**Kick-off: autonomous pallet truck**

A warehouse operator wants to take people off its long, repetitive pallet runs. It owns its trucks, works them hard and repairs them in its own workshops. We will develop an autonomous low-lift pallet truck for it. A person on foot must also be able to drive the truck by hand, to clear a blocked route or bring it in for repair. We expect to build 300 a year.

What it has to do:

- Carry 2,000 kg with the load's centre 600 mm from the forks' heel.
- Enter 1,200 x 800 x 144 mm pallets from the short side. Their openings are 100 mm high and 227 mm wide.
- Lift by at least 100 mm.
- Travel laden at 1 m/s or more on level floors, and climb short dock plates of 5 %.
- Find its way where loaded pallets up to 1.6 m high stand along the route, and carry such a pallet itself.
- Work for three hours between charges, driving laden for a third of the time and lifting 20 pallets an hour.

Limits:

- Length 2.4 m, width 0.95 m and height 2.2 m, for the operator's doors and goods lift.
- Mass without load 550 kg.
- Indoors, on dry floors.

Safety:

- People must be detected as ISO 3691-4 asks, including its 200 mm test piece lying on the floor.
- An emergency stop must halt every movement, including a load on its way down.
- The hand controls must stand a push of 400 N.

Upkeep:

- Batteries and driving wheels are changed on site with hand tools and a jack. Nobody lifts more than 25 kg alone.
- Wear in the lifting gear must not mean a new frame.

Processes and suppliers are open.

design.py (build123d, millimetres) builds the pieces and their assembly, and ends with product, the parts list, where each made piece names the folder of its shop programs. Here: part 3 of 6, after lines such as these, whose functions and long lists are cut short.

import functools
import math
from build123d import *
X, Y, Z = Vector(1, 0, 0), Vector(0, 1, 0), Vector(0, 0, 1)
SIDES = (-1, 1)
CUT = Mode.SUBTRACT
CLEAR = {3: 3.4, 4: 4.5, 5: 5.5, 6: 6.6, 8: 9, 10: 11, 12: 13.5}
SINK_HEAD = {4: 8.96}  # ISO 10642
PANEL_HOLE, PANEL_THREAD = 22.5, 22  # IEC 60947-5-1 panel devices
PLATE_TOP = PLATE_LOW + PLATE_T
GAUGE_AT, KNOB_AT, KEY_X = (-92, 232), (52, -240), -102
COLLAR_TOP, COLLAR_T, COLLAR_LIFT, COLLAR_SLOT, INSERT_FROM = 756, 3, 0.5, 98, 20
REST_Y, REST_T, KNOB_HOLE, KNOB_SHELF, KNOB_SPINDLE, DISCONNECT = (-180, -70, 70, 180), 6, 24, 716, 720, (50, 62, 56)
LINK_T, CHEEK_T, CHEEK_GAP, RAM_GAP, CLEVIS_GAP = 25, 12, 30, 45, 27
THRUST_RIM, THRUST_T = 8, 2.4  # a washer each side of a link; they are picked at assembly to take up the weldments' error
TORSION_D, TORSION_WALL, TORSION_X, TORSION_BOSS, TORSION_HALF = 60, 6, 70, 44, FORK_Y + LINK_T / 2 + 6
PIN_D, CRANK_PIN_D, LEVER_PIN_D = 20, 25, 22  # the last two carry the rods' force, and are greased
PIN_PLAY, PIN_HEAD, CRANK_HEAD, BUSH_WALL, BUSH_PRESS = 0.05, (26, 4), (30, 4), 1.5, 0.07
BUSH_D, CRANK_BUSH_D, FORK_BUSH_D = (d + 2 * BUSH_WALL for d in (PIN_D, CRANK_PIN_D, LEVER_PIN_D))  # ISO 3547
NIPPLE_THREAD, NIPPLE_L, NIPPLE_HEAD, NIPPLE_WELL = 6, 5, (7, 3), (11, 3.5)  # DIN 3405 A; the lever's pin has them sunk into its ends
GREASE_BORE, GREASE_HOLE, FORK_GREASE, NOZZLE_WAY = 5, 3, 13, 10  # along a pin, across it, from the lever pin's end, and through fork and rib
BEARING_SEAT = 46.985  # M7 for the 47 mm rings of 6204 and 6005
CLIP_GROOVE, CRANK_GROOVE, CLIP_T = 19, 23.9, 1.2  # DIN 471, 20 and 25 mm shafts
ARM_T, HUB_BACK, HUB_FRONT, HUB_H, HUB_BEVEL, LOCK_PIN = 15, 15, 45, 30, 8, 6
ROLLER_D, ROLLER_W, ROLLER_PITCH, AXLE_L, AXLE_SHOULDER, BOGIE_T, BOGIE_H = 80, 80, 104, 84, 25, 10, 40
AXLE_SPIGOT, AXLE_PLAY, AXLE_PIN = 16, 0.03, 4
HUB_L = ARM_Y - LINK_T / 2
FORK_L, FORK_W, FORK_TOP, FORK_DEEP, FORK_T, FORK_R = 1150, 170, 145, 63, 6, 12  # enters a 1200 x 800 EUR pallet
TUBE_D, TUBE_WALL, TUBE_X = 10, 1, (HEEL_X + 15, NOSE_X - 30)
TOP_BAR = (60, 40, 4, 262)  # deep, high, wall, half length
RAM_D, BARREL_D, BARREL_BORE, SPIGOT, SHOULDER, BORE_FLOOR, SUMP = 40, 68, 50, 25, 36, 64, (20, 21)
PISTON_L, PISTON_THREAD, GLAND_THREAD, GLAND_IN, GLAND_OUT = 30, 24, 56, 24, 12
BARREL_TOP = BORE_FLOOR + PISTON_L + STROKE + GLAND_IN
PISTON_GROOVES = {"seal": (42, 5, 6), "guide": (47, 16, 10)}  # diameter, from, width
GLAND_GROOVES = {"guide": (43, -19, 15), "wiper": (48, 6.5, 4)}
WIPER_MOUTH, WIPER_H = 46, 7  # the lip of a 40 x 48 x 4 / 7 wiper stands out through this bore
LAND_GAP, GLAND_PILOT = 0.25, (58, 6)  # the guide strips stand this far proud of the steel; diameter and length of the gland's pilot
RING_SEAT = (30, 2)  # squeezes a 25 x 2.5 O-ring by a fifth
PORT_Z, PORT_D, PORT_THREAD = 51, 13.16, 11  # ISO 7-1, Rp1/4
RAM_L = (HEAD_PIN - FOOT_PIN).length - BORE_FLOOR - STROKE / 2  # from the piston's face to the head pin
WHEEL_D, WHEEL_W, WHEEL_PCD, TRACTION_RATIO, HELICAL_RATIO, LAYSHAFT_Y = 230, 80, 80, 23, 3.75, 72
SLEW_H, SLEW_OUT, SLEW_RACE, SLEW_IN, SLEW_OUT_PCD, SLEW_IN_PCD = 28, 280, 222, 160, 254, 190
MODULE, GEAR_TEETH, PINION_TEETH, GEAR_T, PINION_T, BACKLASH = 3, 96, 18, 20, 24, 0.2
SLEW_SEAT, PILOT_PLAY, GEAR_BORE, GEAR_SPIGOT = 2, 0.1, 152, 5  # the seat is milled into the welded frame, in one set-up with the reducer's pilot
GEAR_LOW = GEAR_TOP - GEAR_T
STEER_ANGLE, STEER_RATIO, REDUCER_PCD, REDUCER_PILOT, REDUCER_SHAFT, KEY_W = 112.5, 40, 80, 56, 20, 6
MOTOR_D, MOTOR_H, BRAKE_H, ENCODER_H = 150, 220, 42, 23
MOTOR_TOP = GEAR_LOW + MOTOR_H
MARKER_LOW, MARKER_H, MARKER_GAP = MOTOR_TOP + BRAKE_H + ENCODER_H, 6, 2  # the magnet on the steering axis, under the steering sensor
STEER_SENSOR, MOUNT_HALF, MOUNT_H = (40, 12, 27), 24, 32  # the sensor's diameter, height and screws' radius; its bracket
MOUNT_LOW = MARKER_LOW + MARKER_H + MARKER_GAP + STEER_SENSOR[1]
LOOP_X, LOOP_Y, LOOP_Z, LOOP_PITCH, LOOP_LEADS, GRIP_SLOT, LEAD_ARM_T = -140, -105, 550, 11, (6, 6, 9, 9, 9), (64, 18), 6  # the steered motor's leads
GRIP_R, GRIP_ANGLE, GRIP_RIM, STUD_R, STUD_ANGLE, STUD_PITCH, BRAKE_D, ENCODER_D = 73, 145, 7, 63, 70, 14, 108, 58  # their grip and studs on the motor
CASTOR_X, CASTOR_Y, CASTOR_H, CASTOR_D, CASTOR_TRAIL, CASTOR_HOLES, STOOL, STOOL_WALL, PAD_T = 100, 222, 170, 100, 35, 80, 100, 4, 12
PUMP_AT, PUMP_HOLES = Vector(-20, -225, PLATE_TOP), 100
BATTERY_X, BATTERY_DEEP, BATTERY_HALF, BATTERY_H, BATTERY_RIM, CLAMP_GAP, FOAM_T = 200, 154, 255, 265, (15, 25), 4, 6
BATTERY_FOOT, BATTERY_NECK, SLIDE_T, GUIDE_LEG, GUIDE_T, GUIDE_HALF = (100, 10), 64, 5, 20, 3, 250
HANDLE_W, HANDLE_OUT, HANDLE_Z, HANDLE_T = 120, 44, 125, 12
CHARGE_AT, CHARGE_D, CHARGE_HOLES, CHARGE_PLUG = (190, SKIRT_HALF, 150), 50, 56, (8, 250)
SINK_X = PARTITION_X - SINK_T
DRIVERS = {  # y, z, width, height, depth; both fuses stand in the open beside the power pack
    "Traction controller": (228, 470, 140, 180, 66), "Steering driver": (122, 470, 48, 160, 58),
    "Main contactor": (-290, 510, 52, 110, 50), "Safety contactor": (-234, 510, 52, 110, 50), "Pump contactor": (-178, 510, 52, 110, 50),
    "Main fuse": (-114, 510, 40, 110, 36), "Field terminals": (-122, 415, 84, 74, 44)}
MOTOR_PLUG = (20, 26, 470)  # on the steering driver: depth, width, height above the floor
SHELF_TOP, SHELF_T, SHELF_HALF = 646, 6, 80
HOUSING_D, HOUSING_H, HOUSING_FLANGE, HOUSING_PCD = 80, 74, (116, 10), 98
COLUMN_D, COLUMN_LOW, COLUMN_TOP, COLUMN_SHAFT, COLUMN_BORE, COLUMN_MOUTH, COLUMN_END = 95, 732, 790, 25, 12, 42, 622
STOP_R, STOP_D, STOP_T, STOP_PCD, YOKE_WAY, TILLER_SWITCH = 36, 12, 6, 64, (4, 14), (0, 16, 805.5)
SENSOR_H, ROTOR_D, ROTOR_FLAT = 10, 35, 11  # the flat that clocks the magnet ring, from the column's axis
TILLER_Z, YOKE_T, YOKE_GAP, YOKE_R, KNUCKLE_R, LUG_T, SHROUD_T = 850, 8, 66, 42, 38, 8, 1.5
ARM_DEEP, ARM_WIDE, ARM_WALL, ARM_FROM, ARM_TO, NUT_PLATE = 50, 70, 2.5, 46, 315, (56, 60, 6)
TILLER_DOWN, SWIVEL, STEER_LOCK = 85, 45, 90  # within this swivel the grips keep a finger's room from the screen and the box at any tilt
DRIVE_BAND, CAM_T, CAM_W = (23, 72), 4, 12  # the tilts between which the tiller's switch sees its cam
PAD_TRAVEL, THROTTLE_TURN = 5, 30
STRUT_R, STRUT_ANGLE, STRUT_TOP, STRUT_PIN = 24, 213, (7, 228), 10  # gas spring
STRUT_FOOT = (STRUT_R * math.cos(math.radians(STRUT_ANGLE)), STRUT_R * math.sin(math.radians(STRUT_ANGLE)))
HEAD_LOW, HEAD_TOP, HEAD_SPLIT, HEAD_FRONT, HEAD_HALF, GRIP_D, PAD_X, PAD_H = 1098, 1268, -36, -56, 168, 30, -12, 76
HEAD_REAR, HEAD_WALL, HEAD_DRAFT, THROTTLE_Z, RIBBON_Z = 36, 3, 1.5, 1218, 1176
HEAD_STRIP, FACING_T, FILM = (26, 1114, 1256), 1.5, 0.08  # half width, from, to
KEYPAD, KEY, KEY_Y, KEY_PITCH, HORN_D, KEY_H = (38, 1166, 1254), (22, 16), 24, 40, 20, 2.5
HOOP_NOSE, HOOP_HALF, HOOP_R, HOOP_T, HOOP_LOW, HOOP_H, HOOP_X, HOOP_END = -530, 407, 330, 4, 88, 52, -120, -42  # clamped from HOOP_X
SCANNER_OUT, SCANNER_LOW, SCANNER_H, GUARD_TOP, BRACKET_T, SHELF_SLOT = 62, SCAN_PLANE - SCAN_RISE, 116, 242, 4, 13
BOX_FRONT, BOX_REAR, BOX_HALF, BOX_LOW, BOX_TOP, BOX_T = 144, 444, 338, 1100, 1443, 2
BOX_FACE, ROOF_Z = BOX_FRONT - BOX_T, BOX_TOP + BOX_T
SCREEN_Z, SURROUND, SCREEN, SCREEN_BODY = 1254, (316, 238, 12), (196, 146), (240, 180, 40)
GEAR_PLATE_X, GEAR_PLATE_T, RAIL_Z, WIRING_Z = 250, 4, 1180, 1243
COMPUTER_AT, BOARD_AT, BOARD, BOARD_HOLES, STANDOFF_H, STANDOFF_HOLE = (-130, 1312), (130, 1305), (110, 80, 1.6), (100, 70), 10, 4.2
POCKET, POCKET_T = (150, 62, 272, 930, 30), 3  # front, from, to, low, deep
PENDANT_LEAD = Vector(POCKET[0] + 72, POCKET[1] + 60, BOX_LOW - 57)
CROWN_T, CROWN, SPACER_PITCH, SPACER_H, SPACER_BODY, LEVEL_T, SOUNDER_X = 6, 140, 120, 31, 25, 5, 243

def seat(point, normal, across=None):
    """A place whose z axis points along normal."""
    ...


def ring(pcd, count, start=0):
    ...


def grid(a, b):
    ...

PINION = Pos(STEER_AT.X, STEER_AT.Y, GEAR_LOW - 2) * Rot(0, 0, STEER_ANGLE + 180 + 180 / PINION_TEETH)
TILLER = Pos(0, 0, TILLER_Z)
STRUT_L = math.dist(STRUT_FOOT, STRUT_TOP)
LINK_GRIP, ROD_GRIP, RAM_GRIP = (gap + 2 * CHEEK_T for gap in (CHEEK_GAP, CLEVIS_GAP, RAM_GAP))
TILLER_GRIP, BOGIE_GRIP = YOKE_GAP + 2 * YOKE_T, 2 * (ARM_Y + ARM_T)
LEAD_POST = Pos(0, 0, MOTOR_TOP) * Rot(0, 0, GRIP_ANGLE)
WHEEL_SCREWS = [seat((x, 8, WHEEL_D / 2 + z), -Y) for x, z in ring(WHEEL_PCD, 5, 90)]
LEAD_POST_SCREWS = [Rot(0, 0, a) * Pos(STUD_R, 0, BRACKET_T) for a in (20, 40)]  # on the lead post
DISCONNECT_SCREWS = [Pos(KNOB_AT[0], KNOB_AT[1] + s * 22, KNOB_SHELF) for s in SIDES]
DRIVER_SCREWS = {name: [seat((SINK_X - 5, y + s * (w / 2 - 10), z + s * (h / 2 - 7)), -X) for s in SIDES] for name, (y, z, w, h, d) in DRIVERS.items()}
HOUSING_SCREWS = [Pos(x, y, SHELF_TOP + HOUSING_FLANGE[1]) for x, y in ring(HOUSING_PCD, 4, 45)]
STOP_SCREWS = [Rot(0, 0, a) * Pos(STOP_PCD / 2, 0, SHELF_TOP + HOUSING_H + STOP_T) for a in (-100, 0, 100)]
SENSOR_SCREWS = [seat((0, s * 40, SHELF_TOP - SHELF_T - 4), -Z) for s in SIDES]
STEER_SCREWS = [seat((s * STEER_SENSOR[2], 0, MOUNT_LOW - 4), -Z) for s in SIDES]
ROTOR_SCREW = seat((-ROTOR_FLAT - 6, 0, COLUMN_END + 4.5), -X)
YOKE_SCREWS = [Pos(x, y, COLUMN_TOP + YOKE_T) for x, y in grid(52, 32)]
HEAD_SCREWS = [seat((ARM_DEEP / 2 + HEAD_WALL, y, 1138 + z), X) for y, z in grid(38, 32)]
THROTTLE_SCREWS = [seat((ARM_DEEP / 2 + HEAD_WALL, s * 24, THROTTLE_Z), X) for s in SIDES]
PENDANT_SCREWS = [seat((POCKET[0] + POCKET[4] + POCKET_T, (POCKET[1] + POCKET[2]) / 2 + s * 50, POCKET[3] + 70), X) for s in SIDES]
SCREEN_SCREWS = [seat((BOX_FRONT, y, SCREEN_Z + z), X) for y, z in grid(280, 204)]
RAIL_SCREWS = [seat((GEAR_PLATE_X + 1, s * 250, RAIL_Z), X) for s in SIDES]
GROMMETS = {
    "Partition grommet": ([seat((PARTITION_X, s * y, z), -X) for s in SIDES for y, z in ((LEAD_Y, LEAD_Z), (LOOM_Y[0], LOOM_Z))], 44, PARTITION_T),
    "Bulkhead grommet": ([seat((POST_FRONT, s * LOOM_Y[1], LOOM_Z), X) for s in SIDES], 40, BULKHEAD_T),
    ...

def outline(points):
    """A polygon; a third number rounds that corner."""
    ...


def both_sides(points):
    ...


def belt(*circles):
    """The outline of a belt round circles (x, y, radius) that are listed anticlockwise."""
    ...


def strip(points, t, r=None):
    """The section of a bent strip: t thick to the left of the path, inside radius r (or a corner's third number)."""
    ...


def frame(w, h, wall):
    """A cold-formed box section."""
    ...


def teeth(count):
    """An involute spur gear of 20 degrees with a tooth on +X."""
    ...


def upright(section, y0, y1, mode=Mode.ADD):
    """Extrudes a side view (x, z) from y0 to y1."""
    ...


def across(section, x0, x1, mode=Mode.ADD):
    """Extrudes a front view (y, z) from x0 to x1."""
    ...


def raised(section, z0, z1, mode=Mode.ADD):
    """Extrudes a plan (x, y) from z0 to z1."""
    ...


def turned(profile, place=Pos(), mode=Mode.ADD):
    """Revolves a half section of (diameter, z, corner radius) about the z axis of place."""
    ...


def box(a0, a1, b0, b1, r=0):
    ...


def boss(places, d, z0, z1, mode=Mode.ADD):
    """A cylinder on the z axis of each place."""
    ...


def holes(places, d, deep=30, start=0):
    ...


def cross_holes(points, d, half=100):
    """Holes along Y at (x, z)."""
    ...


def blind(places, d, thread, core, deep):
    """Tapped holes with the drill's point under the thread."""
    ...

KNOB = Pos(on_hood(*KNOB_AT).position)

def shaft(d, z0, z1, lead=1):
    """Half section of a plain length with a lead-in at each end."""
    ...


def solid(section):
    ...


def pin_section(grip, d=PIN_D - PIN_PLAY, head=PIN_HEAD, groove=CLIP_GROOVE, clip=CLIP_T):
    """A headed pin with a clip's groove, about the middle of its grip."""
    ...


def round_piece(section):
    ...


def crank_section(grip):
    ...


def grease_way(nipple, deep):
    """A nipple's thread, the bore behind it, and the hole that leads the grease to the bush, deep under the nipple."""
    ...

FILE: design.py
def crank_pin(grip):
    top = grip / 2 + CRANK_HEAD[1]
    with BuildPart() as part:
        turned(solid(crank_section(grip)))
        grease_way(Pos(0, 0, top), top)
    return part.part


def make_carriage_pin():
    return crank_pin(LINK_GRIP)


def make_rod_pin():
    return crank_pin(ROD_GRIP)


def make_ram_pin():
    return round_piece(solid(pin_section(RAM_GRIP)))


def make_tiller_pin():
    return round_piece(solid(pin_section(TILLER_GRIP)))


def make_bogie_pin():
    return round_piece(solid(pin_section(BOGIE_GRIP)))


LEVER_PIN_END = FORK_W / 2 - 0.5
LEVER_PIN = shaft(LEVER_PIN_D - PIN_PLAY, -LEVER_PIN_END, LEVER_PIN_END)
LEVER_NIPPLES = [seat((0, 0, s * (LEVER_PIN_END - NIPPLE_WELL[1])), Z * s, X) for s in SIDES]
BEARING_IN, AXLE_END, AXLE_PIN_AT = ROLLER_W / 2 - 14, AXLE_L / 2 + BOGIE_T - 0.5, (AXLE_L + BOGIE_T) / 2
AXLE = [(AXLE_SHOULDER, BEARING_IN), (20.01, BEARING_IN), (20.01, AXLE_L / 2 - 0.5), (19, AXLE_L / 2), (AXLE_SPIGOT - AXLE_PLAY, AXLE_L / 2),
        (AXLE_SPIGOT - AXLE_PLAY, AXLE_END - 0.5), (AXLE_SPIGOT - 1, AXLE_END)]  # one end; k6 for 6204


def make_lever_pin():
    with BuildPart() as part:
        turned(solid(LEVER_PIN))
        boss([Pos(0, 0, s * (LINK_T + HUB_L) / 2) * Rot(90, 0, 0) for s in SIDES], LOCK_PIN, -LEVER_PIN_D, LEVER_PIN_D, CUT)
        boss(LEVER_NIPPLES, NIPPLE_WELL[0], 0, NIPPLE_WELL[1], CUT)
        for nipple in LEVER_NIPPLES:
            grease_way(nipple, FORK_GREASE - NIPPLE_WELL[1])
    return part.part


def make_axle():  # its spigots carry the wheel's load into the plates, and a spring pin through each keeps it from turning
    with BuildPart() as part:
        turned(solid([(d, -z) for d, z in AXLE[::-1]] + AXLE))
        cross_holes([(0, s * AXLE_PIN_AT) for s in SIDES], AXLE_PIN)
    return part.part


def make_bogie_plate():  # its outer face looks along +Y
    ends = [(s * ROLLER_PITCH / 2, 0) for s in SIDES]
    with BuildPart() as part:
        upright(belt(*[(*end, BOGIE_H / 2) for end in ends]), -BOGIE_T, 0)
        cross_holes([(0, 0)], PIN_D)
        cross_holes(ends, AXLE_SPIGOT)
        holes([Pos(x, -BOGIE_T / 2, BOGIE_H / 2) for x, _ in ends], AXLE_PIN, BOGIE_H)
    return part.part


# Single-acting cylinder; z runs from the foot pin
BARREL = [(RAM_D - 4, -SPIGOT), (RAM_D, 2 - SPIGOT), (RAM_D, SHOULDER), (BARREL_D - 4, SHOULDER), (BARREL_D, SHOULDER + 2), (BARREL_D, BARREL_TOP)]
THREAD_END = BARREL_TOP - GLAND_IN - 6
GLAND_BORE, PILOT_D, PILOT_L = RAM_D + 2 * LAND_GAP, GLAND_PILOT[0] - 0.05, GLAND_PILOT[1]
GLAND = [(GLAND_THREAD - 3, -GLAND_IN), (GLAND_THREAD, 1.5 - GLAND_IN), (GLAND_THREAD, -PILOT_L - 4), (GLAND_THREAD - 3, -PILOT_L - 4), (GLAND_THREAD - 3, -PILOT_L),
         (PILOT_D - 1, -PILOT_L), (PILOT_D, 0.5 - PILOT_L), (PILOT_D, 0), (BARREL_D, 0), (BARREL_D, GLAND_OUT - 2), (BARREL_D - 4, GLAND_OUT)]
MOUTH = [(GLAND_THREAD, BARREL_TOP - PILOT_L - 1), (GLAND_PILOT[0], BARREL_TOP - PILOT_L - 1), (GLAND_PILOT[0], BARREL_TOP - 0.5), (GLAND_PILOT[0] + 1, BARREL_TOP)]
PISTON = shaft(BARREL_BORE - 2 * LAND_GAP, 0, PISTON_L)
RAM_GROUND = RAM_D - 0.08  # f7 with its chrome
RAM = [(PISTON_THREAD - 3, 3), (PISTON_THREAD, 4.5), (PISTON_THREAD, PISTON_L - 4), (PISTON_THREAD - 3, PISTON_L - 4), (PISTON_THREAD - 3, PISTON_L),
       (RAM_GROUND, PISTON_L), (RAM_GROUND, RAM_L + SPIGOT - 4), (RAM_D - 3, RAM_L + SPIGOT)]
SPANNER_HOLES = [Pos(s * 28.5, 0, GLAND_OUT) for s in SIDES]
PISTON_HOLES = [seat((s * 17, 0, 0), -Z) for s in SIDES]
PISTON_BORE = [(RING_SEAT[0], PISTON_L), (RING_SEAT[0], PISTON_L - RING_SEAT[1]), (PISTON_THREAD, PISTON_L - RING_SEAT[1])]
PORT, BREATHER = seat((0, -BARREL_D / 2, PORT_Z), -Y), seat((0, BARREL_D / 2, THREAD_END + 3), Y)


def groove(d, z, width, other):
    turned([(d, z), (other, z), (other, z + width), (d, z + width)], mode=CUT)


def make_barrel():
    with BuildPart() as part:
        turned(solid(BARREL))
        turned(solid([(SUMP[0], BORE_FLOOR - SUMP[1]), (SUMP[0], BORE_FLOOR), (BARREL_BORE, BORE_FLOOR), (BARREL_BORE, THREAD_END - 2), (BARREL_BORE + 2, THREAD_END),
                      (GLAND_THREAD, THREAD_END), *MOUTH]), mode=CUT)
        cross_holes([(0, 0)], BUSH_D)
        holes([PORT], PORT_D, 13)
        holes([PORT], 11.8, 30)
        holes([BREATHER], 3, 9)
    return part.part


def make_gland():
    with BuildPart() as part:
        turned([(GLAND_BORE, -GLAND_IN), *GLAND, (GLAND_BORE, GLAND_OUT)])
        for d, z, width in GLAND_GROOVES.values():
            groove(d, z, width, RAM_D - 1)
        holes([Pos(0, 0, GLAND_OUT)], WIPER_MOUTH, 2)
        blind(SPANNER_HOLES, 4.5, 2, 4.5, 5)
    return part.part


def make_piston():  # an O-ring under the ram's shoulder shuts the way along its thread; piston and gland are set with thread locker
    with BuildPart() as part:
        turned([(PISTON_THREAD, 0), *PISTON, *PISTON_BORE])
        blind(PISTON_HOLES, 4.5, 2, 4.5, 3.5)
        for d, z, width in PISTON_GROOVES.values():
            groove(d, z, width, BARREL_BORE)
    return part.part


def make_ram():
    with BuildPart() as part:
        turned(solid(RAM))
        cross_holes([(0, RAM_L)], BUSH_D)
    return part.part


# Steering gears; pilots fix their centres, so the backlash needs no setting
KEY_TOP = REDUCER_SHAFT / 2 + 2.8
GEAR_HUB = [(SLEW_IN - PILOT_PLAY, GEAR_T), (SLEW_IN - PILOT_PLAY, GEAR_T + GEAR_SPIGOT - 1), (SLEW_IN - PILOT_PLAY - 2, GEAR_T + GEAR_SPIGOT)]


def make_ring_gear():  # its spigot enters the slewing ring, and its bore takes the drive unit's pilot
    with BuildPart() as part:
        raised(teeth(GEAR_TEETH), 0, GEAR_T)
        turned(solid(GEAR_HUB))
        turned(solid([(GEAR_BORE + 2, 0), (GEAR_BORE, 1), (GEAR_BORE, GEAR_T + GEAR_SPIGOT)]), mode=CUT)
        holes([Pos(x, y, GEAR_T) for x, y in ring(SLEW_IN_PCD, 6)], CLEAR[10])
    return part.part


def make_pinion():
    with BuildPart() as part:
        raised(teeth(PINION_TEETH), 0, PINION_T)
        holes([Pos(0, 0, PINION_T)], REDUCER_SHAFT)
        raised(box(0, KEY_TOP, -KEY_W / 2, KEY_W / 2), 0, PINION_T, CUT)  # DIN 6885
    return part.part


# Tiller column and arm
BEARING_Z = (SHELF_TOP + 2, SHELF_TOP + HOUSING_H - 12)  # two 6005
HOUSING = [(HOUSING_FLANGE[0], 0), (HOUSING_FLANGE[0], HOUSING_FLANGE[1]), (HOUSING_D, HOUSING_FLANGE[1]), (HOUSING_D, HOUSING_H - 1), (HOUSING_D - 2, HOUSING_H)]
HOUSING_BORE = [(48, HOUSING_H), (BEARING_SEAT, HOUSING_H - 0.5), (BEARING_SEAT, HOUSING_H - 12), (42, HOUSING_H - 12), (42, 14), (BEARING_SEAT, 14), (BEARING_SEAT, 0.5), (48, 0)]
COLUMN_CLIP = (CRANK_GROOVE, BEARING_Z[0] - 1.5, 1.3)  # DIN 471, 25 mm shaft
COLUMN_SEAT = COLUMN_SHAFT + 0.01  # k6 for 6005
COLUMN = [(COLUMN_SHAFT - 2, COLUMN_END), (COLUMN_SEAT, COLUMN_END + 1), (COLUMN_SEAT, BEARING_Z[1] + 12), (31, BEARING_Z[1] + 12),
          (31, COLUMN_LOW), (COLUMN_D, COLUMN_LOW), (COLUMN_D, COLUMN_TOP - 2), (COLUMN_D - 4, COLUMN_TOP)]
COLUMN_STEP, FLAT_TOP = COLUMN_LOW + 20, SHELF_TOP - SHELF_T + 0.2
STOP_SEAT = seat((-STOP_R, 0, COLUMN_LOW), -Z)
STRUT_GAP = ARM_WIDE - 2 * ARM_WALL
E_CLIP = (8, 1)  # DIN 6799: groove, thickness
STRUT_PIN_SECTION = pin_section(TILLER_GRIP, STRUT_PIN - PIN_PLAY, (15, 3), *E_CLIP)
SHROUD_ARC, SHROUD_RISE = 100, 48


def make_tiller_housing():
    with BuildPart() as part:
        turned(HOUSING + HOUSING_BORE)
        holes([Pos(0, 0, -SHELF_TOP) * p for p in HOUSING_SCREWS], CLEAR[6])
        blind([Pos(0, 0, -SHELF_TOP - STOP_T) * p for p in STOP_SCREWS], 6, 12, 5, 16)
    return part.part


def make_swivel_stop():  # the column's pin meets the two edges of its notch
    top, apex = SHELF_TOP + HOUSING_H + STOP_T, STOP_D / 2 / math.sin(math.radians(SWIVEL))
    with BuildPart() as part:
        boss([Pos()], 2 * STOP_R + 16, top - STOP_T, top)
        raised(outline([(apex, 0), *[(apex - 60, s * 60 * math.tan(math.radians(SWIVEL))) for s in SIDES]]), top - STOP_T, top, CUT)
        holes([Pos(0, 0, top)], 40)
        holes(STOP_SCREWS, CLEAR[6])
    return part.part


def make_column():
    with BuildPart() as part:
        turned([(COLUMN_BORE, COLUMN_END), *COLUMN, (COLUMN_MOUTH, COLUMN_TOP), (COLUMN_MOUTH, COLUMN_STEP), (COLUMN_BORE, COLUMN_STEP)])
        groove(*COLUMN_CLIP, 30)
        raised(box(-COLUMN_SHAFT, -ROTOR_FLAT, -COLUMN_SHAFT, COLUMN_SHAFT), COLUMN_END, FLAT_TOP, CUT)
        blind([p * Pos(0, 0, -YOKE_T) for p in YOKE_SCREWS], 8, 15, 6.8, 19)
        blind([STOP_SEAT], STOP_D, 20.5, STOP_D - 0.3, 21)
    return part.part


def make_yoke_base():
    with BuildPart() as part:
        raised(box(-YOKE_R, YOKE_R, -TILLER_GRIP / 2 - 3, TILLER_GRIP / 2 + 3, 12), COLUMN_TOP, COLUMN_TOP + YOKE_T)
        holes(YOKE_SCREWS, CLEAR[8])
        holes([Pos(YOKE_WAY[0], 0, COLUMN_TOP + YOKE_T)], YOKE_WAY[1])
        holes([Pos(TILLER_SWITCH)], 8)
    return part.part


def make_yoke_cheek():  # origin on the tiller's pin
    low = COLUMN_TOP + YOKE_T - TILLER_Z
    with BuildPart() as part:
        with BuildSketch(mode=Mode.PRIVATE) as side:
            Circle(YOKE_R)
            Polygon((-32, low), (32, low), (YOKE_R - 2, -10), (2 - YOKE_R, -10), align=None)
        upright(side.face(), -YOKE_T / 2, YOKE_T / 2)
        cross_holes([(0, 0)], PIN_D)
        cross_holes([STRUT_FOOT], STRUT_PIN)
    return part.part


def make_knuckle():
    with BuildPart() as part:
        with BuildSketch(mode=Mode.PRIVATE) as side:
            Circle(KNUCKLE_R)
            Rectangle(ARM_DEEP - 4 * ARM_WALL, ARM_FROM + 40, align=(Align.CENTER, Align.MIN))
            spare = math.degrees(0.2 / STRUT_R)  # the slot's ends are the tiller's stops
            SlotArc(Edge.make_circle(STRUT_R, start_angle=STRUT_ANGLE - TILLER_DOWN + spare, end_angle=STRUT_ANGLE - spare), STRUT_PIN + 0.4, mode=CUT)
        upright(side.face(), -LUG_T / 2, LUG_T / 2)
        cross_holes([(0, 0)], BUSH_D)
    return part.part


def make_shroud():
    with BuildPart() as part:
        revolve(Plane.XY * box(KNUCKLE_R, KNUCKLE_R + SHROUD_T, -STRUT_GAP / 2, STRUT_GAP / 2), Axis.Y, SHROUD_ARC)
        revolve(Rot(0, 50, 0) * box(KNUCKLE_R - 1, KNUCKLE_R + 3, -6, 6), Axis.Y, 60, mode=CUT)  # for the cable
    return part.part


def make_switch_cam():  # welded on the front shroud, 1 from the switch's face; beyond its ends that face has 5 of air, and the truck brakes
    r = KNUCKLE_R + SHROUD_T
    with BuildPart() as part:
        revolve(Plane.XY * box(r, r + CAM_T, -CAM_W / 2, CAM_W / 2), Axis.Y, DRIVE_BAND[1] - DRIVE_BAND[0])
    return part.part


def make_tiller_arm():
    with BuildPart() as part:
        raised(frame(ARM_DEEP, ARM_WIDE, ARM_WALL), ARM_FROM, ARM_TO)
        cross_holes([STRUT_TOP], STRUT_PIN)
        holes([TILLER.inverse() * p for p in HEAD_SCREWS], CLEAR[6], 10)
    return part.part


def make_nut_plate():  # welded inside the arm's top
    (w, h, t), x = NUT_PLATE, ARM_DEEP / 2 - ARM_WALL
    with BuildPart() as part:
        across(box(-w / 2, w / 2, ARM_TO - h, ARM_TO), x - t, x)
        holes([TILLER.inverse() * p for p in HEAD_SCREWS], 6, 14)
    return part.part


def make_strut_pin():
    return round_piece(solid(STRUT_PIN_SECTION))


ARM_PIN_SECTION = pin_section(ARM_WIDE, STRUT_PIN - PIN_PLAY, (15, 3), *E_CLIP)


def make_arm_pin():
    return round_piece(solid(ARM_PIN_SECTION))


def make_board():
    with BuildPart() as part:
        raised(box(-BOARD[0] / 2, BOARD[0] / 2, -BOARD[1] / 2, BOARD[1] / 2), 0, BOARD[2])
        holes([Pos(x, y, BOARD[2]) for x, y in grid(*BOARD_HOLES)], 3.2)
    return part.part


# Standard parts
def socket(af, z, deep):
    with BuildSketch() as hexagon:
        RegularPolygon(af / 2, 6, major_radius=False)
    raised(hexagon.face(), z - deep, z, CUT)


def shank(d, length):
    return [(0, -length), (0.8 * d, -length), (d, 0.1 * d - length), (d, 0)]


@functools.cache
def cap_screw(d, length):  # ISO 4762
    head, key = {3: (5.5, 2.5), 4: (7, 3), 5: (8.5, 4), 6: (10, 5), 8: (13, 6), 10: (16, 8), 12: (18, 10)}[d]
    with BuildPart() as part:
        turned([*shank(d, length), (head, 0), (head, 0.9 * d), (head - 0.2 * d, d), (0, d)])
        socket(key, d, 0.55 * d)
    return part.part


@functools.cache
def button_screw(d, length):  # ISO 7380
    head, key = {4: (7.6, 2.5), 5: (9.5, 3), 6: (10.5, 4), 8: (14, 5)}[d]
    with BuildPart() as part:
        turned([*shank(d, length), (head, 0), (head, 0.08 * d), (0.85 * head, 0.3 * d), (0.45 * head, 0.55 * d), (0, 0.55 * d)])
        socket(key, 0.55 * d, 0.35 * d)
    return part.part


@functools.cache
def sunk_screw(d, length):  # ISO 10642
    head, key = SINK_HEAD[d], {4: 2.5}[d]
    with BuildPart() as part:
        turned([*shank(d, length)[:-1], (d, (d - head) / 2), (head, 0), (0, 0)])
        socket(key, 0, 0.44 * d)
    return part.part


def make_thumb_screw():  # DIN 464 M5 x 10; its knurl is left plain
    return round_piece([*shank(5, 10), (10, 0), (10, 7.5), (20, 7.5, 0.5), (20, 11.5, 0.5), (0, 11.5)])


def make_set_screw():  # ISO 4026 M3x6
    with BuildPart() as part:
        turned([*shank(3, 6), (0, 0)])
        socket(1.5, 0, 2)
    return part.part


def make_shell_screw():
    return round_piece([(0, -13), (0.8, -13), (4.2, -9.6), (4.2, 0), (8, 0), (8, 2), (5.2, 3.4), (0, 3.4)])


@functools.cache
def nut(d, af, high):
    with BuildPart() as part:
        with BuildSketch():
            RegularPolygon(af / 2, 6, major_radius=False)
            Circle(d / 2, mode=CUT)
        extrude(amount=high)
    return part.part


@functools.cache
def sleeve(inner, outer, z0, z1):
    return round_piece([(inner, z0), (outer, z0), (outer, z1), (inner, z1)])


@functools.cache
def dowel(d, length):
    return round_piece(solid(shaft(d, 0, length, 0.6)))


@functools.cache
def circlip(inner, outer, t, gap):
    with BuildPart() as part:
        turned([(inner, 0), (outer, 0), (outer, t), (inner, t)])
        raised(box(0, outer, -gap / 2, gap / 2), 0, t, CUT)
    return part.part


def spring_pin(d, length):  # ISO 8752
    return circlip(0.6 * d, d + 0.06, length, 0.4)


def bush(length, d=PIN_D):  # the grease pockets of those that have them are left out
    return sleeve(d, d + 2 * BUSH_WALL + BUSH_PRESS, -length / 2, length / 2)


def thrust_washer(d):
    return sleeve(d + 0.2, d + 2 * THRUST_RIM, -THRUST_T / 2, THRUST_T / 2)


def make_nipple():  # its ball and spring are left out
    af, high = NIPPLE_HEAD
    with BuildPart() as part:
        add(nut(2, af, high))
        turned([*shank(NIPPLE_THREAD, NIPPLE_L), (0, 0)])
        turned([(0, -NIPPLE_L), (2, -NIPPLE_L), (2, high - 1.5), (af - 1.5, high), (0, high)], mode=CUT)
    return part.part


def make_wiper():  # drawn free; the ram spreads its lip
    d, low, width = GLAND_GROOVES["wiper"]
    return round_piece([(RAM_D + 1, low), (d, low), (d, low + width), (WIPER_MOUTH - 1, low + width),
                        (RAM_D + 0.5, low + WIPER_H), (RAM_D - 1, low + WIPER_H), (RAM_D + 1, low + width)])


def grommets(name):
    places, d, wall = GROMMETS[name]
    bore, barb = (0, d + 1) if name.endswith("plug") else (d - 3, d + 2)
    piece = round_piece([(bore, 2), (d + 4, 2, 0 if bore else 1.5), (d + 4, 0), (d, 0), (d, -wall), (barb, -wall), (barb, -wall - 2), (d - 3, -wall - 2),
                         *[(d - 3, 0), (0, 0)] * (not bore)])
    return [place * piece for place in places]


def lead_grip(wall):
    with BuildPart() as part:
        for grow, z0, z1 in ((4, 0, 3), (0, -wall, 0), (2, -wall - 2, -wall)):
            with BuildSketch(Plane.XY.offset(z0)):
                SlotOverall(*[size + grow for size in GRIP_SLOT])
            extrude(amount=z1 - z0)
        for k, d in enumerate(LOOP_LEADS, -2):
            holes([Pos(k * LOOP_PITCH, 0, 3)], d)
    return part.part


def make_bar_plug():
    deep, high, wall, _ = TOP_BAR
    with BuildPart() as part:
        raised(box(-deep / 2, deep / 2, -high / 2, high / 2, 2 * wall), 0, 4)
        raised(box(wall - deep / 2, deep / 2 - wall, wall - high / 2, high / 2 - wall, wall), -14, 0)
        raised(box(wall + 2 - deep / 2, deep / 2 - wall - 2, wall + 2 - high / 2, high / 2 - wall - 2, 2), -14, 0, CUT)
    return part.part


def make_shaft_plug():
    bore = TORSION_D - 2 * TORSION_WALL
    return round_piece([(0, 3), (TORSION_D - 2, 3, 2), (TORSION_D - 2, 0), (bore + 0.08, 0), (bore + 0.08, -14), (bore - 4, -14), (bore - 4, 0), (0, 0)])


def make_tube_bush():
    bore = TUBE_D - 2 * TUBE_WALL
    return round_piece([(bore - 1.6, 1.5), (TUBE_D - 0.4, 1.5), (TUBE_D - 0.4, 0), (bore + 0.08, 0), (bore + 0.08, -8), (bore - 1.6, -8)])


def make_spacer():  # screwed in or out to level the scanner, and locked by a nut
    with BuildPart() as part:
        add(Pos(0, 0, SPACER_H - SPACER_BODY) * nut(6, 10, SPACER_BODY))
        boss([Pos()], 6, -CROWN_T - 2, SPACER_H - 14)
    return part.part


def make_stay_eye():  # a nut on each side of the hoop sets the stay's pull
    with BuildPart() as part:
        turned([*shank(5, HOOP_T + 7)[:-1], (5, 11), (0, 11)])
        with Locations(Pos(0, 0, 17) * Rot(90, 0, 0)):
            Torus(6.5, 2)
    return part.part


def make_o_ring():
    with BuildPart() as part:
        Torus(RING_SEAT[0] / 2 - 1.25, 1.25)
    return part.part


def make_tape():
    with BuildPart() as part:
        raised(box(-12, 12, -6, 6), -0.05, COLLAR_LIFT + 0.05)
    return part.part


# Drive unit and steering, bought
AXLE_SEAT = seat((0, 0, WHEEL_D / 2), Y)  # z runs along the wheel's axle
CASE_LOW, GEAR_ROOM = WHEEL_D + 6, (WHEEL_D + 11, WHEEL_D + 27)
MOTOR_STUDS = [Rot(0, 0, STUD_ANGLE + k * STUD_PITCH) * Pos(STUD_R, 0, MOTOR_TOP) for k in (1, 0, -1)]
ROTOR_PINION = LAYSHAFT_Y / (1 + HELICAL_RATIO)


def make_gearbox():
    lay = Pos(0, LAYSHAFT_Y, 0)
    with BuildPart() as part:
        raised(belt((0, 0, SLEW_RACE / 2), (0, LAYSHAFT_Y, 64)), CASE_LOW, GEAR_LOW)
        turned(solid([(144, 44), (144, 92, 12), (80, 100), (80, 112, 5), (60, 112)]), AXLE_SEAT)
        upright(outline([(-62, WHEEL_D / 2 + 20), (62, WHEEL_D / 2 + 20), (48, CASE_LOW), (-48, CASE_LOW)]), 44, 96)
        raised(belt((0, 0, 24), (0, LAYSHAFT_Y, 59)), *GEAR_ROOM, CUT)
        boss([AXLE_SEAT], 130, 50, 86, CUT)
        boss([AXLE_SEAT], 40.1, 40, 106, CUT)
        boss([lay], 20.1, 160, GEAR_ROOM[1] + 12, CUT)
        boss([Pos()], 25.1, GEAR_ROOM[1], GEAR_LOW, CUT)
        holes([Pos(x, y, GEAR_LOW) for x, y in ring(SLEW_IN_PCD, 6)], 10, 20)
    return part.part


def make_drive_output():
    with BuildPart() as part:
        turned(solid([(50, 6), (50, 22), (104, 22), (104, 40), (40, 40), (40, 50.2), (124, 50.2), (124, 61.5), (40, 61.5), (40, 105.8)]), AXLE_SEAT)
        holes(WHEEL_SCREWS, 10, 32)
    return part.part


def make_layshaft():
    wheel = 2 * (LAYSHAFT_Y - ROTOR_PINION) - 0.5
    return round_piece(solid([(14, 158), (20, 178), (20, GEAR_ROOM[0] + 0.2), (wheel, GEAR_ROOM[0] + 0.2),
                              (wheel, GEAR_ROOM[1] - 0.2), (20, GEAR_ROOM[1] - 0.2), (20, GEAR_ROOM[1] + 11)]))

def make_traction_rotor():
    pinion = 2 * ROTOR_PINION - 0.5
    return round_piece(solid([(pinion, GEAR_ROOM[0] + 0.2), (pinion, GEAR_ROOM[1] - 0.2), (25, GEAR_ROOM[1] - 0.2), (25, GEAR_LOW + 45),
                              (84, GEAR_LOW + 45), (84, MOTOR_TOP - 45), (25, MOTOR_TOP - 45), (25, MOTOR_TOP + 56)]))


def make_traction_stator():
    with BuildPart() as part:
        turned([(25.1, GEAR_LOW), (GEAR_BORE - PILOT_PLAY, GEAR_LOW), (GEAR_BORE - PILOT_PLAY, GEAR_LOW + 8), (MOTOR_D, GEAR_LOW + 10),
                (MOTOR_D, MOTOR_TOP, 6), (25.1, MOTOR_TOP), (25.1, MOTOR_TOP - 20), (85, MOTOR_TOP - 20), (85, GEAR_LOW + 20), (25.1, GEAR_LOW + 20)])
        boss(MOTOR_STUDS, 8, 0, 14)
        holes([LEAD_POST * p for p in LEAD_POST_SCREWS], 5, BRACKET_T + 12)
    return part.part


def make_traction_encoder():
    low = MOTOR_TOP + BRAKE_H
    return round_piece([(25.2, low), (ENCODER_D, low), (ENCODER_D, MARKER_LOW, 2), (10, MARKER_LOW), (10, MARKER_LOW - 8), (25.2, MARKER_LOW - 8)])


def make_steering_marker():
    with BuildPart() as part:
        add(nut(10, 17, MARKER_H))
        boss([Pos()], 10, -7, MARKER_H)
    return part.part


def make_steering_sensor():
    d, high, reach = STEER_SENSOR
    with BuildPart() as part:
        raised(belt((-reach, 0, 7), (reach, 0, 7)), MOUNT_LOW - 4, MOUNT_LOW)
        boss([Pos()], d, MOUNT_LOW - high, MOUNT_LOW)
        holes(STEER_SCREWS, CLEAR[4], 4)
    return part.part


def make_drive_wheel():
    half = WHEEL_W / 2
    with BuildPart() as part:
        turned([(50.1, 8), (170, 8, 6), (176, -half), (WHEEL_D, -half, 10), (WHEEL_D, half, 10), (176, half), (170, 22, 6), (50.1, 22)], AXLE_SEAT)
        holes(WHEEL_SCREWS, CLEAR[10])
    return part.part


def make_slew_outer():
    race = [(SLEW_RACE, SLEW_H), (SLEW_RACE, 18), (SLEW_RACE + 10, 12.5), (SLEW_RACE, 7), (SLEW_RACE, 0)]
    with BuildPart() as part:
        turned([(SLEW_OUT, 0), (SLEW_OUT, SLEW_H), *race])
        holes([Pos(x, y, SLEW_H) for x, y in ring(SLEW_OUT_PCD, 8)], 10)
    return part.part


def make_slew_inner():
    d = SLEW_RACE - 0.1
    with BuildPart() as part:
        turned([(SLEW_IN, 0), (d, 0), (d, 10), (d + 10, 15.5), (d, 21), (d, SLEW_H), (SLEW_IN, SLEW_H)])
        holes([Pos(x, y, SLEW_H) for x, y in ring(SLEW_IN_PCD, 6)], CLEAR[10])
    return part.part


PINION_LOW = PINION.position.Z - PLATE_TOP
REDUCER_H, SERVO_H = 85, 125


def make_reducer_case():
    with BuildPart() as part:
        turned([(25.1, PINION_LOW + PINION_T + 3), (REDUCER_PILOT, PINION_LOW + PINION_T + 3), (REDUCER_PILOT, 0), (96, 0), (96, 10),
                (64, 10), (64, REDUCER_H), (14.1, REDUCER_H), (14.1, 70), (52, 70), (52, 20), (25.1, 20)])
        holes([Pos(x, y, 10) for x, y in ring(REDUCER_PCD, 4)], CLEAR[6], 10)
    return part.part


def make_reducer_output():  # z runs from the pinion's underside
    d = REDUCER_SHAFT - 0.02
    with BuildPart() as part:
        turned(solid([(d - 1, 0.5), (d, 1), (d, PINION_T), (25, PINION_T), (25, 20.2 - PINION_LOW), (50, 20.2 - PINION_LOW), (50, 52 - PINION_LOW)]))
        raised(box(REDUCER_SHAFT / 2 - 3.5, 15, 0.015 - KEY_W / 2, KEY_W / 2 - 0.015), 2, 22, CUT)  # P9
        holes([seat((0, 0, 0.5), -Z)], 6, 18)
    return part.part


def make_key():
    with BuildPart() as part:
        raised(box(REDUCER_SHAFT / 2 - 3.5, REDUCER_SHAFT / 2 + 2.5, -KEY_W / 2, KEY_W / 2), 2, 22)
    return part.part


def make_steering_rotor():
    top = REDUCER_H + SERVO_H
    return round_piece(solid([(20, 52.3), (20, 69.8), (14, 69.8), (14, REDUCER_H + 22), (32, REDUCER_H + 22), (32, top - 48), (14, top - 48), (14, top - 20)]))


def make_steering_stator():
    top = REDUCER_H + SERVO_H
    with BuildPart() as part:
        raised(box(-30, 30, -30, 30, 8), REDUCER_H, top - 28)
        turned(solid([(56, top - 28), (56, top, 4), (40, top)]))
        boss([Pos()], 14.1, REDUCER_H, top - 19, CUT)
        boss([Pos()], 33, REDUCER_H + 12, top - 40, CUT)
    return part.part


CASTOR_AXLE = seat((CASTOR_TRAIL, 0, CASTOR_D / 2 - CASTOR_H), Y)


def make_castor_plate():
    with BuildPart() as part:
        raised(box(-52, 52, -52, 52, 10), -5, 0)
        turned(solid([(40, -26), (40, -22.1), (24, -22.1), (24, -12), (72, -12), (72, -5)]))
        holes([Pos(x, y, 0) for x, y in grid(CASTOR_HOLES, CASTOR_HOLES)], CLEAR[8], 5)
    return part.part


def make_castor_fork():
    axle, bridge, pivot = CASTOR_D / 2 - CASTOR_H, CASTOR_D - CASTOR_H + 10, seat((-30, 0, -88), Y)
    with BuildPart() as part:
        upright(outline([(-42, -15), (66, -15), (66, -22), (8, -22), (-18, -100, 10), (-42, -100, 10)]), -27, 27)
        upright(outline([(-38, -80), (14, bridge), (66, bridge), (CASTOR_TRAIL + 14, axle - 15, 12), (CASTOR_TRAIL - 12, axle - 15, 12), (-38, -96)]), -27, 27)
        raised(box(-60, 90, -22, 22), -CASTOR_H, bridge - 6, CUT)
        raised(box(-60, 90, -22, 22), bridge, -22, CUT)
        boss([Pos(44, 0, 0)], 40, bridge, -22)
        boss([pivot], 12, -31, 31)
        boss([Pos()], 70, -22, -12)
        boss([Pos()], 24.1, -23, -11, CUT)
        boss([CASTOR_AXLE], 12, -34, 34)
        boss([CASTOR_AXLE * Pos(0, 0, s * 31) for s in SIDES], 19, -4, 4)
    return part.part


def make_castor_wheel():
    with BuildPart() as part:
        turned([(12.1, -21.8), (30, -21.8), (70, -18), (CASTOR_D, -20, 6), (CASTOR_D, 20, 6), (70, 18), (30, 21.8), (12.1, 21.8)], CASTOR_AXLE)
    return part.part


def make_roller():
    half = ROLLER_W / 2
    return round_piece([(BEARING_SEAT, -half), (ROLLER_D, -half, 4), (ROLLER_D, half, 4), (BEARING_SEAT, half),
                        (BEARING_SEAT, BEARING_IN), (41, BEARING_IN), (41, -BEARING_IN), (BEARING_SEAT, -BEARING_IN)])


STRUT_EYE = STRUT_GAP / 2 - LUG_T - 0.5  # half an eye with its two spacer sleeves, drawn as one


def make_strut_tube():  # z runs from the foot pin, x along the pins
    with BuildPart() as part:
        boss([Pos()], 18, 130, STRUT_L - 14)
        boss([Pos()], 10, STRUT_L - 14, STRUT_L - 6)
        boss([Pos(0, 0, STRUT_L) * Rot(0, 90, 0)], 16, -STRUT_EYE, STRUT_EYE)
        boss([Pos()], 8.1, 129, STRUT_L - 22, CUT)
        boss([Pos(0, 0, STRUT_L) * Rot(0, 90, 0)], STRUT_PIN, -40, 40, CUT)
    return part.part


def make_strut_rod():
    with BuildPart() as part:
        boss([Pos()], 8, 6, 170)
        boss([Rot(0, 90, 0)], 16, -STRUT_EYE, STRUT_EYE)
        boss([Rot(0, 90, 0)], STRUT_PIN, -40, 40, CUT)
    return part.part


# Hydraulic power pack and battery
def make_power_pack():
    with BuildPart() as part:
        raised(box(-60, 60, -60, 60, 12), 0, 6)
        turned([(0, 6), (116, 6), (116, 115, 6), (0, 115)])  # tank round the gear pump
        holes([Pos(x, y, 6) for x, y in grid(PUMP_HOLES, PUMP_HOLES)], CLEAR[8])
        raised(box(-50, 50, -50, 50, 35), 115, 160)  # valve block
        boss([seat((0, 50, 138), Y)], 32, 0, 42)  # lowering solenoid
        boss([seat((-50, 0, 138), -X)], 22, 0, 24)  # relief valve
        boss([seat((0, -50, 138), -Y)], 18, 0, 14)  # check valve
        turned(solid([(96, 160), (110, 168), (110, 285), (104, 300, 8), (60, 300)]))  # motor
        boss([Pos(0, s * 25, 300) for s in SIDES], 8, 0, 14)
    return part.part


def make_hose_fitting():
    with BuildPart() as part:
        add(nut(6, 19, 22))
        boss([Pos()], PORT_D, -PORT_THREAD, 0)
        boss([Pos()], 6, -PORT_THREAD, 0, CUT)
    return part.part


def make_battery():  # origin on the drive plate
    end = BATTERY_HALF + BATTERY_RIM[0]
    with BuildPart() as part:
        raised(box(-BATTERY_DEEP / 2, BATTERY_DEEP / 2, -BATTERY_HALF, BATTERY_HALF, 5), GUIDE_LEG + 2, BATTERY_H)
        raised(box(-BATTERY_NECK / 2, BATTERY_NECK / 2, -end, end), SLIDE_T, BATTERY_RIM[1])
        raised(box(-BATTERY_FOOT[0] / 2, BATTERY_FOOT[0] / 2, -end, end, 8), SLIDE_T, SLIDE_T + BATTERY_FOOT[1])
        for s in SIDES:
            root, out = s * (BATTERY_HALF - 1), s * (BATTERY_HALF + HANDLE_OUT)
            raised(strip([(s * HANDLE_W / 2, root), (s * HANDLE_W / 2, out), (-s * HANDLE_W / 2, out), (-s * HANDLE_W / 2, root)], HANDLE_T, 8), HANDLE_Z, HANDLE_Z + 2 * HANDLE_T)
        raised(box(-60, -10, -190, -110, 4), BATTERY_H, BATTERY_H + 25)  # keyed power plug
        raised(box(CHARGE_PLUG[0] - 18, CHARGE_PLUG[0] + 18, CHARGE_PLUG[1] - 45, CHARGE_PLUG[1], 4), BATTERY_H, BATTERY_H + 25)  # keyed charging plug
    return part.part


def make_charging_socket():
    with BuildPart() as part:
        raised(box(-36, 36, -36, 36, 8), 0, 4)
        turned(solid([(CHARGE_D, -50), (CHARGE_D, 2), (58, 2), (58, 10, 3), (40, 10)]))
        holes([Pos(x, y, 4) for x, y in grid(CHARGE_HOLES, CHARGE_HOLES)], CLEAR[5], 4)
    return part.part


DISCONNECT_LOW = KNOB_SHELF - BRACKET_T - DISCONNECT[2]
DISCONNECT_STUDS = [Pos(KNOB_AT[0], KNOB_AT[1] + s * 15, DISCONNECT_LOW - 10) for s in SIDES]


def make_disconnect():
    (x, y), (deep, wide, _) = KNOB_AT, DISCONNECT
    with BuildPart() as part:
        raised(box(x - deep / 2, x + deep / 2, y - wide / 2, y + wide / 2, 4), DISCONNECT_LOW, KNOB_SHELF - BRACKET_T)
        boss([Pos(x, y, 0)], 12, KNOB_SHELF - BRACKET_T, KNOB_SPINDLE)
        boss(DISCONNECT_STUDS, 10, 0, 10)
        holes([Pos(x, y, KNOB_SPINDLE)], 6, 12)
        holes(DISCONNECT_SCREWS, 5, 14)
    return part.part


def make_disconnect_knob():  # z runs from the hood's top; it unscrews to free the hood
    low = KNOB_SPINDLE - KNOB.position.Z
    return round_piece(solid([(6, low - 9), (6, low), (12, low), (12, low + 8), (20, low + 8), (20, 26), (44, 30), (44, 41, 7), (20, 43)]))


def flanged_unit(name):
    """A controller or contactor on its base; x points to its mounting face."""
    y, z, w, h, d = DRIVERS[name]
    with BuildPart() as part:
        across(box(y - w / 2, y + w / 2, z - h / 2, z + h / 2, 3), SINK_X - 5, SINK_X)
        across(box(y - w / 2, y + w / 2, z - h / 2 + 14, z + h / 2 - 14, 5), SINK_X - d + 10, SINK_X - 5)
        count = 5 if w > 100 else 2
        boss([seat((SINK_X - d + 10, y + (k - (count - 1) / 2) * w / (count + 0.4), z + h / 2 - 30), -X) for k in range(count)], 10, 0, 10)
        across(box(y - w / 4, y + w / 4, z - h / 2 + 22, z - h / 2 + 38), SINK_X - d, SINK_X - d + 10)
        if name == "Steering driver":
            deep, wide, level = MOTOR_PLUG
            across(box(y - wide / 2, y + wide / 2, level - wide / 2, level + wide / 2, 3), SINK_X - d + 10 - deep, SINK_X - d + 10)
        holes(DRIVER_SCREWS[name], CLEAR[5], 5)
    return part.part


# Panel devices: the panel's outside is at z = 0. Their clip-on contact blocks are drawn as a round stem
def panel_stem(back=34):
    return [(0, -back), (PANEL_THREAD - 2, -back), (PANEL_THREAD - 2, -16), (PANEL_THREAD, -16), (PANEL_THREAD, 0)]


def make_button():
    return round_piece([*panel_stem(), (30, 0), (30, 6), (27, 9), (23, 9), (23, 12, 2), (0, 12)])


def make_mode_key():
    with BuildPart() as part:
        across(outline(both_sides([(5, 12), (5, 16), (11, 19, 3), (11, 32, 6)])), -1, 1)
    return part.part


def make_stop_collar():
    return round_piece([*panel_stem(), (54, 0), (54, 2), (30, 3), (30, 12), (0, 12)])


def make_stop_knob():
    return round_piece([(0, 12), (20, 12), (20, 18), (36, 18), (36, 27, 6), (0, 30)])


def make_gauge():
    return round_piece([*panel_stem(26), (54, 0), (54, 2), (48, 3), (0, 3)])


def make_key_switch():
    with BuildPart() as part:
        turned([*panel_stem(), (30, 0), (28, 5), (0, 5)])
        raised(box(-7, 7, -1, 1), 2, 5, CUT)
    return part.part


def panel_block(w, h, high):
    with BuildPart() as part:
        turned([*panel_stem(24), (0, 0)])
        raised(box(-w / 2, w / 2, -h / 2, h / 2, 3), 0, high)
        raised(box(5 - w / 2, w / 2 - 5, 5 - h / 2, h / 2 - 5, 2), high - 1, high, CUT)
    return part.part


def make_beacon_base():
    return round_piece([*panel_stem(20), (78, 0), (78, 10), (74, 46), (0, 46)])


def make_beacon_lens():
    return round_piece([(0, 46), (74, 46), (70, 132, 8), (0, 132)])


def make_lamp_base():
    return round_piece([*panel_stem(20), (82, 0), (82, 28), (64, 40), (0, 40)])


def make_lamp_lens():
    return round_piece([(0, 40), (64, 40), (64, 120, 26), (0, 120)])


def make_aerial():
    return round_piece([(0, -12), (8, -12), (8, 0), (16, 0), (16, 10), (11, 14), (11, 50), (7, 60), (6, 112, 2), (0, 112)])


def make_belly_switch():  # its spring holds the pad up against the head of this guide
    with BuildPart() as part:
        turned([*panel_stem(18), (0, 0)])
        raised(box(-15, 15, -15, 15, 6), 0, 30)
        raised(box(-18, 18, -18, 18, 6), 26, 30)
    return part.part


def make_belly_pad():
    with BuildPart() as part:
        loft([Plane.XY.offset(z) * box(-a, a - shift, -b, b, r)
              for z, a, shift, b, r in ((PAD_TRAVEL + 1, 48, 1, 54, 32), (25, 52, 4, 58, 38), (55, 44, 6, 50, 34), (PAD_H - 6, 30, 6, 36, 24), (PAD_H, 14, 4, 18, 10))])
        raised(box(-15.1, 15.1, -15.1, 15.1, 6), 0, 26, CUT)
        raised(box(-18.1, 18.1, -18.1, 18.1, 6), 26, 30 + PAD_TRAVEL, CUT)
    return part.part


THROTTLE_AXIS, THROTTLE_LUG = seat((HEAD_SPLIT, 0, THROTTLE_Z), Y, X), (16, 15)  # the lug's radius and half angle


def throttle_sector(radius, half_angle, half_width, mode=Mode.ADD):
    revolve(THROTTLE_AXIS * Rot(0, 0, -half_angle) * (Plane.XZ * box(0, radius, -half_width, half_width)), Axis.Z.located(THROTTLE_AXIS), 2 * half_angle, mode=mode)


def make_throttle():
    with BuildPart() as part:
        raised(box(HEAD_FRONT + 8, ARM_DEEP / 2, -42, 42, 4), THROTTLE_Z - 14, THROTTLE_Z + 18)
        holes(THROTTLE_SCREWS, 5, 11)
        boss([THROTTLE_AXIS], 10.1, -42, 42, CUT)
        throttle_sector(THROTTLE_LUG[0] + 0.2, THROTTLE_LUG[1] + THROTTLE_TURN, 4.1, CUT)
    return part.part


def make_butterfly():  # the module's spring centres it
    with BuildPart() as part:
        boss([THROTTLE_AXIS], 10, -70, 70)
        throttle_sector(THROTTLE_LUG[0], THROTTLE_LUG[1], 4)
        for s in SIDES:
            upright(belt((HEAD_SPLIT, THROTTLE_Z - 22, 5), (HEAD_SPLIT + 2, THROTTLE_Z, 11), (HEAD_SPLIT, THROTTLE_Z + 8, 6)), s * 71 - 7, s * 71 + 7)
    return part.part


def make_keypad():  # on the face that looks up at the driver: lift and lower under each thumb, the horn between them
    (half, low, high), back = KEYPAD, HEAD_REAR + FILM
    face = back + FACING_T
    with BuildPart() as part:
        across(box(-half, half, low, high, 8), back, face)
        with BuildSketch(Plane.YZ.offset(face)):
            with Locations((0, THROTTLE_Z)):
                Circle(HORN_D / 2)
                with GridLocations(2 * KEY_Y, KEY_PITCH, 2, 2):
                    RectangleRounded(*KEY, 4)
        extrude(amount=KEY_H)
        boss(THROTTLE_SCREWS, 10.5, 0, 20, CUT)
    return part.part


def make_angle_sensor():
    low = SHELF_TOP - SHELF_T
    with BuildPart() as part:
        raised(belt((0, -40, 9), (0, 40, 9)), low - 4, low)
        boss([Pos()], 58, low - SENSOR_H, low)
        boss([Pos()], ROTOR_D + 1, low - SENSOR_H, low, CUT)
        holes(SENSOR_SCREWS, CLEAR[4], 4)
    return part.part


def make_sensor_rotor():
    with BuildPart() as part:
        add(sleeve(COLUMN_SHAFT + 0.04, ROTOR_D, COLUMN_END + 1, SHELF_TOP - SHELF_T))
        raised(box(-COLUMN_SHAFT / 2 - 1, -ROTOR_FLAT - 0.02, -7, 7), COLUMN_END + 1, SHELF_TOP - SHELF_T)
        holes([ROTOR_SCREW], 3, 7, 1)
    return part.part


def make_screen_bezel():
    (w, h, t), (a, b, deep) = SURROUND, SCREEN_BODY
    with BuildPart() as part:
        across(box(-w / 2, w / 2, SCREEN_Z - h / 2, SCREEN_Z + h / 2, 4), BOX_FACE - t, BOX_FACE)
        across(box(-a / 2, a / 2, SCREEN_Z - b / 2, SCREEN_Z + b / 2, 3), BOX_FACE, BOX_FACE + deep)
        across(box(-SCREEN[0] / 2, SCREEN[0] / 2, SCREEN_Z - SCREEN[1] / 2, SCREEN_Z + SCREEN[1] / 2), BOX_FACE - t, BOX_FACE - t + 3, CUT)
        holes(SCREEN_SCREWS, 4, 11)
    return part.part


def make_screen():
    with BuildPart() as part:
        across(box(-SCREEN[0] / 2, SCREEN[0] / 2, SCREEN_Z - SCREEN[1] / 2, SCREEN_Z + SCREEN[1] / 2), BOX_FACE - SURROUND[2] + 1, BOX_FACE - SURROUND[2] + 3)
    return part.part


def make_pendant():
    front, y0, y1, low, deep = POCKET
    with BuildPart() as part:
        across(box(y0 + 22, y1 - 22, low + 12, BOX_LOW - 22, 12), front + 4, front + deep)
        boss([seat((front + deep, PENDANT_LEAD.Y, PENDANT_LEAD.Z), X)], 12, 0, 14)  # cable gland
        holes(PENDANT_SCREWS, 4, 12)
    return part.part


def make_rail():  # EN 60715, 35 x 7.5
    x = GEAR_PLATE_X
    with BuildPart() as part:
        upright(outline([(x, RAIL_Z - 13.5), (x + 6.5, RAIL_Z - 13.5), (x + 6.5, RAIL_Z - 17.5), (x + 7.5, RAIL_Z - 17.5), (x + 7.5, RAIL_Z - 12.5), (x + 1, RAIL_Z - 12.5),
                         (x + 1, RAIL_Z + 12.5), (x + 7.5, RAIL_Z + 12.5), (x + 7.5, RAIL_Z + 17.5),
                         (x + 6.5, RAIL_Z + 17.5), (x + 6.5, RAIL_Z + 13.5), (x, RAIL_Z + 13.5)]), -262, 262)
        holes(RAIL_SCREWS, CLEAR[4])
    return part.part
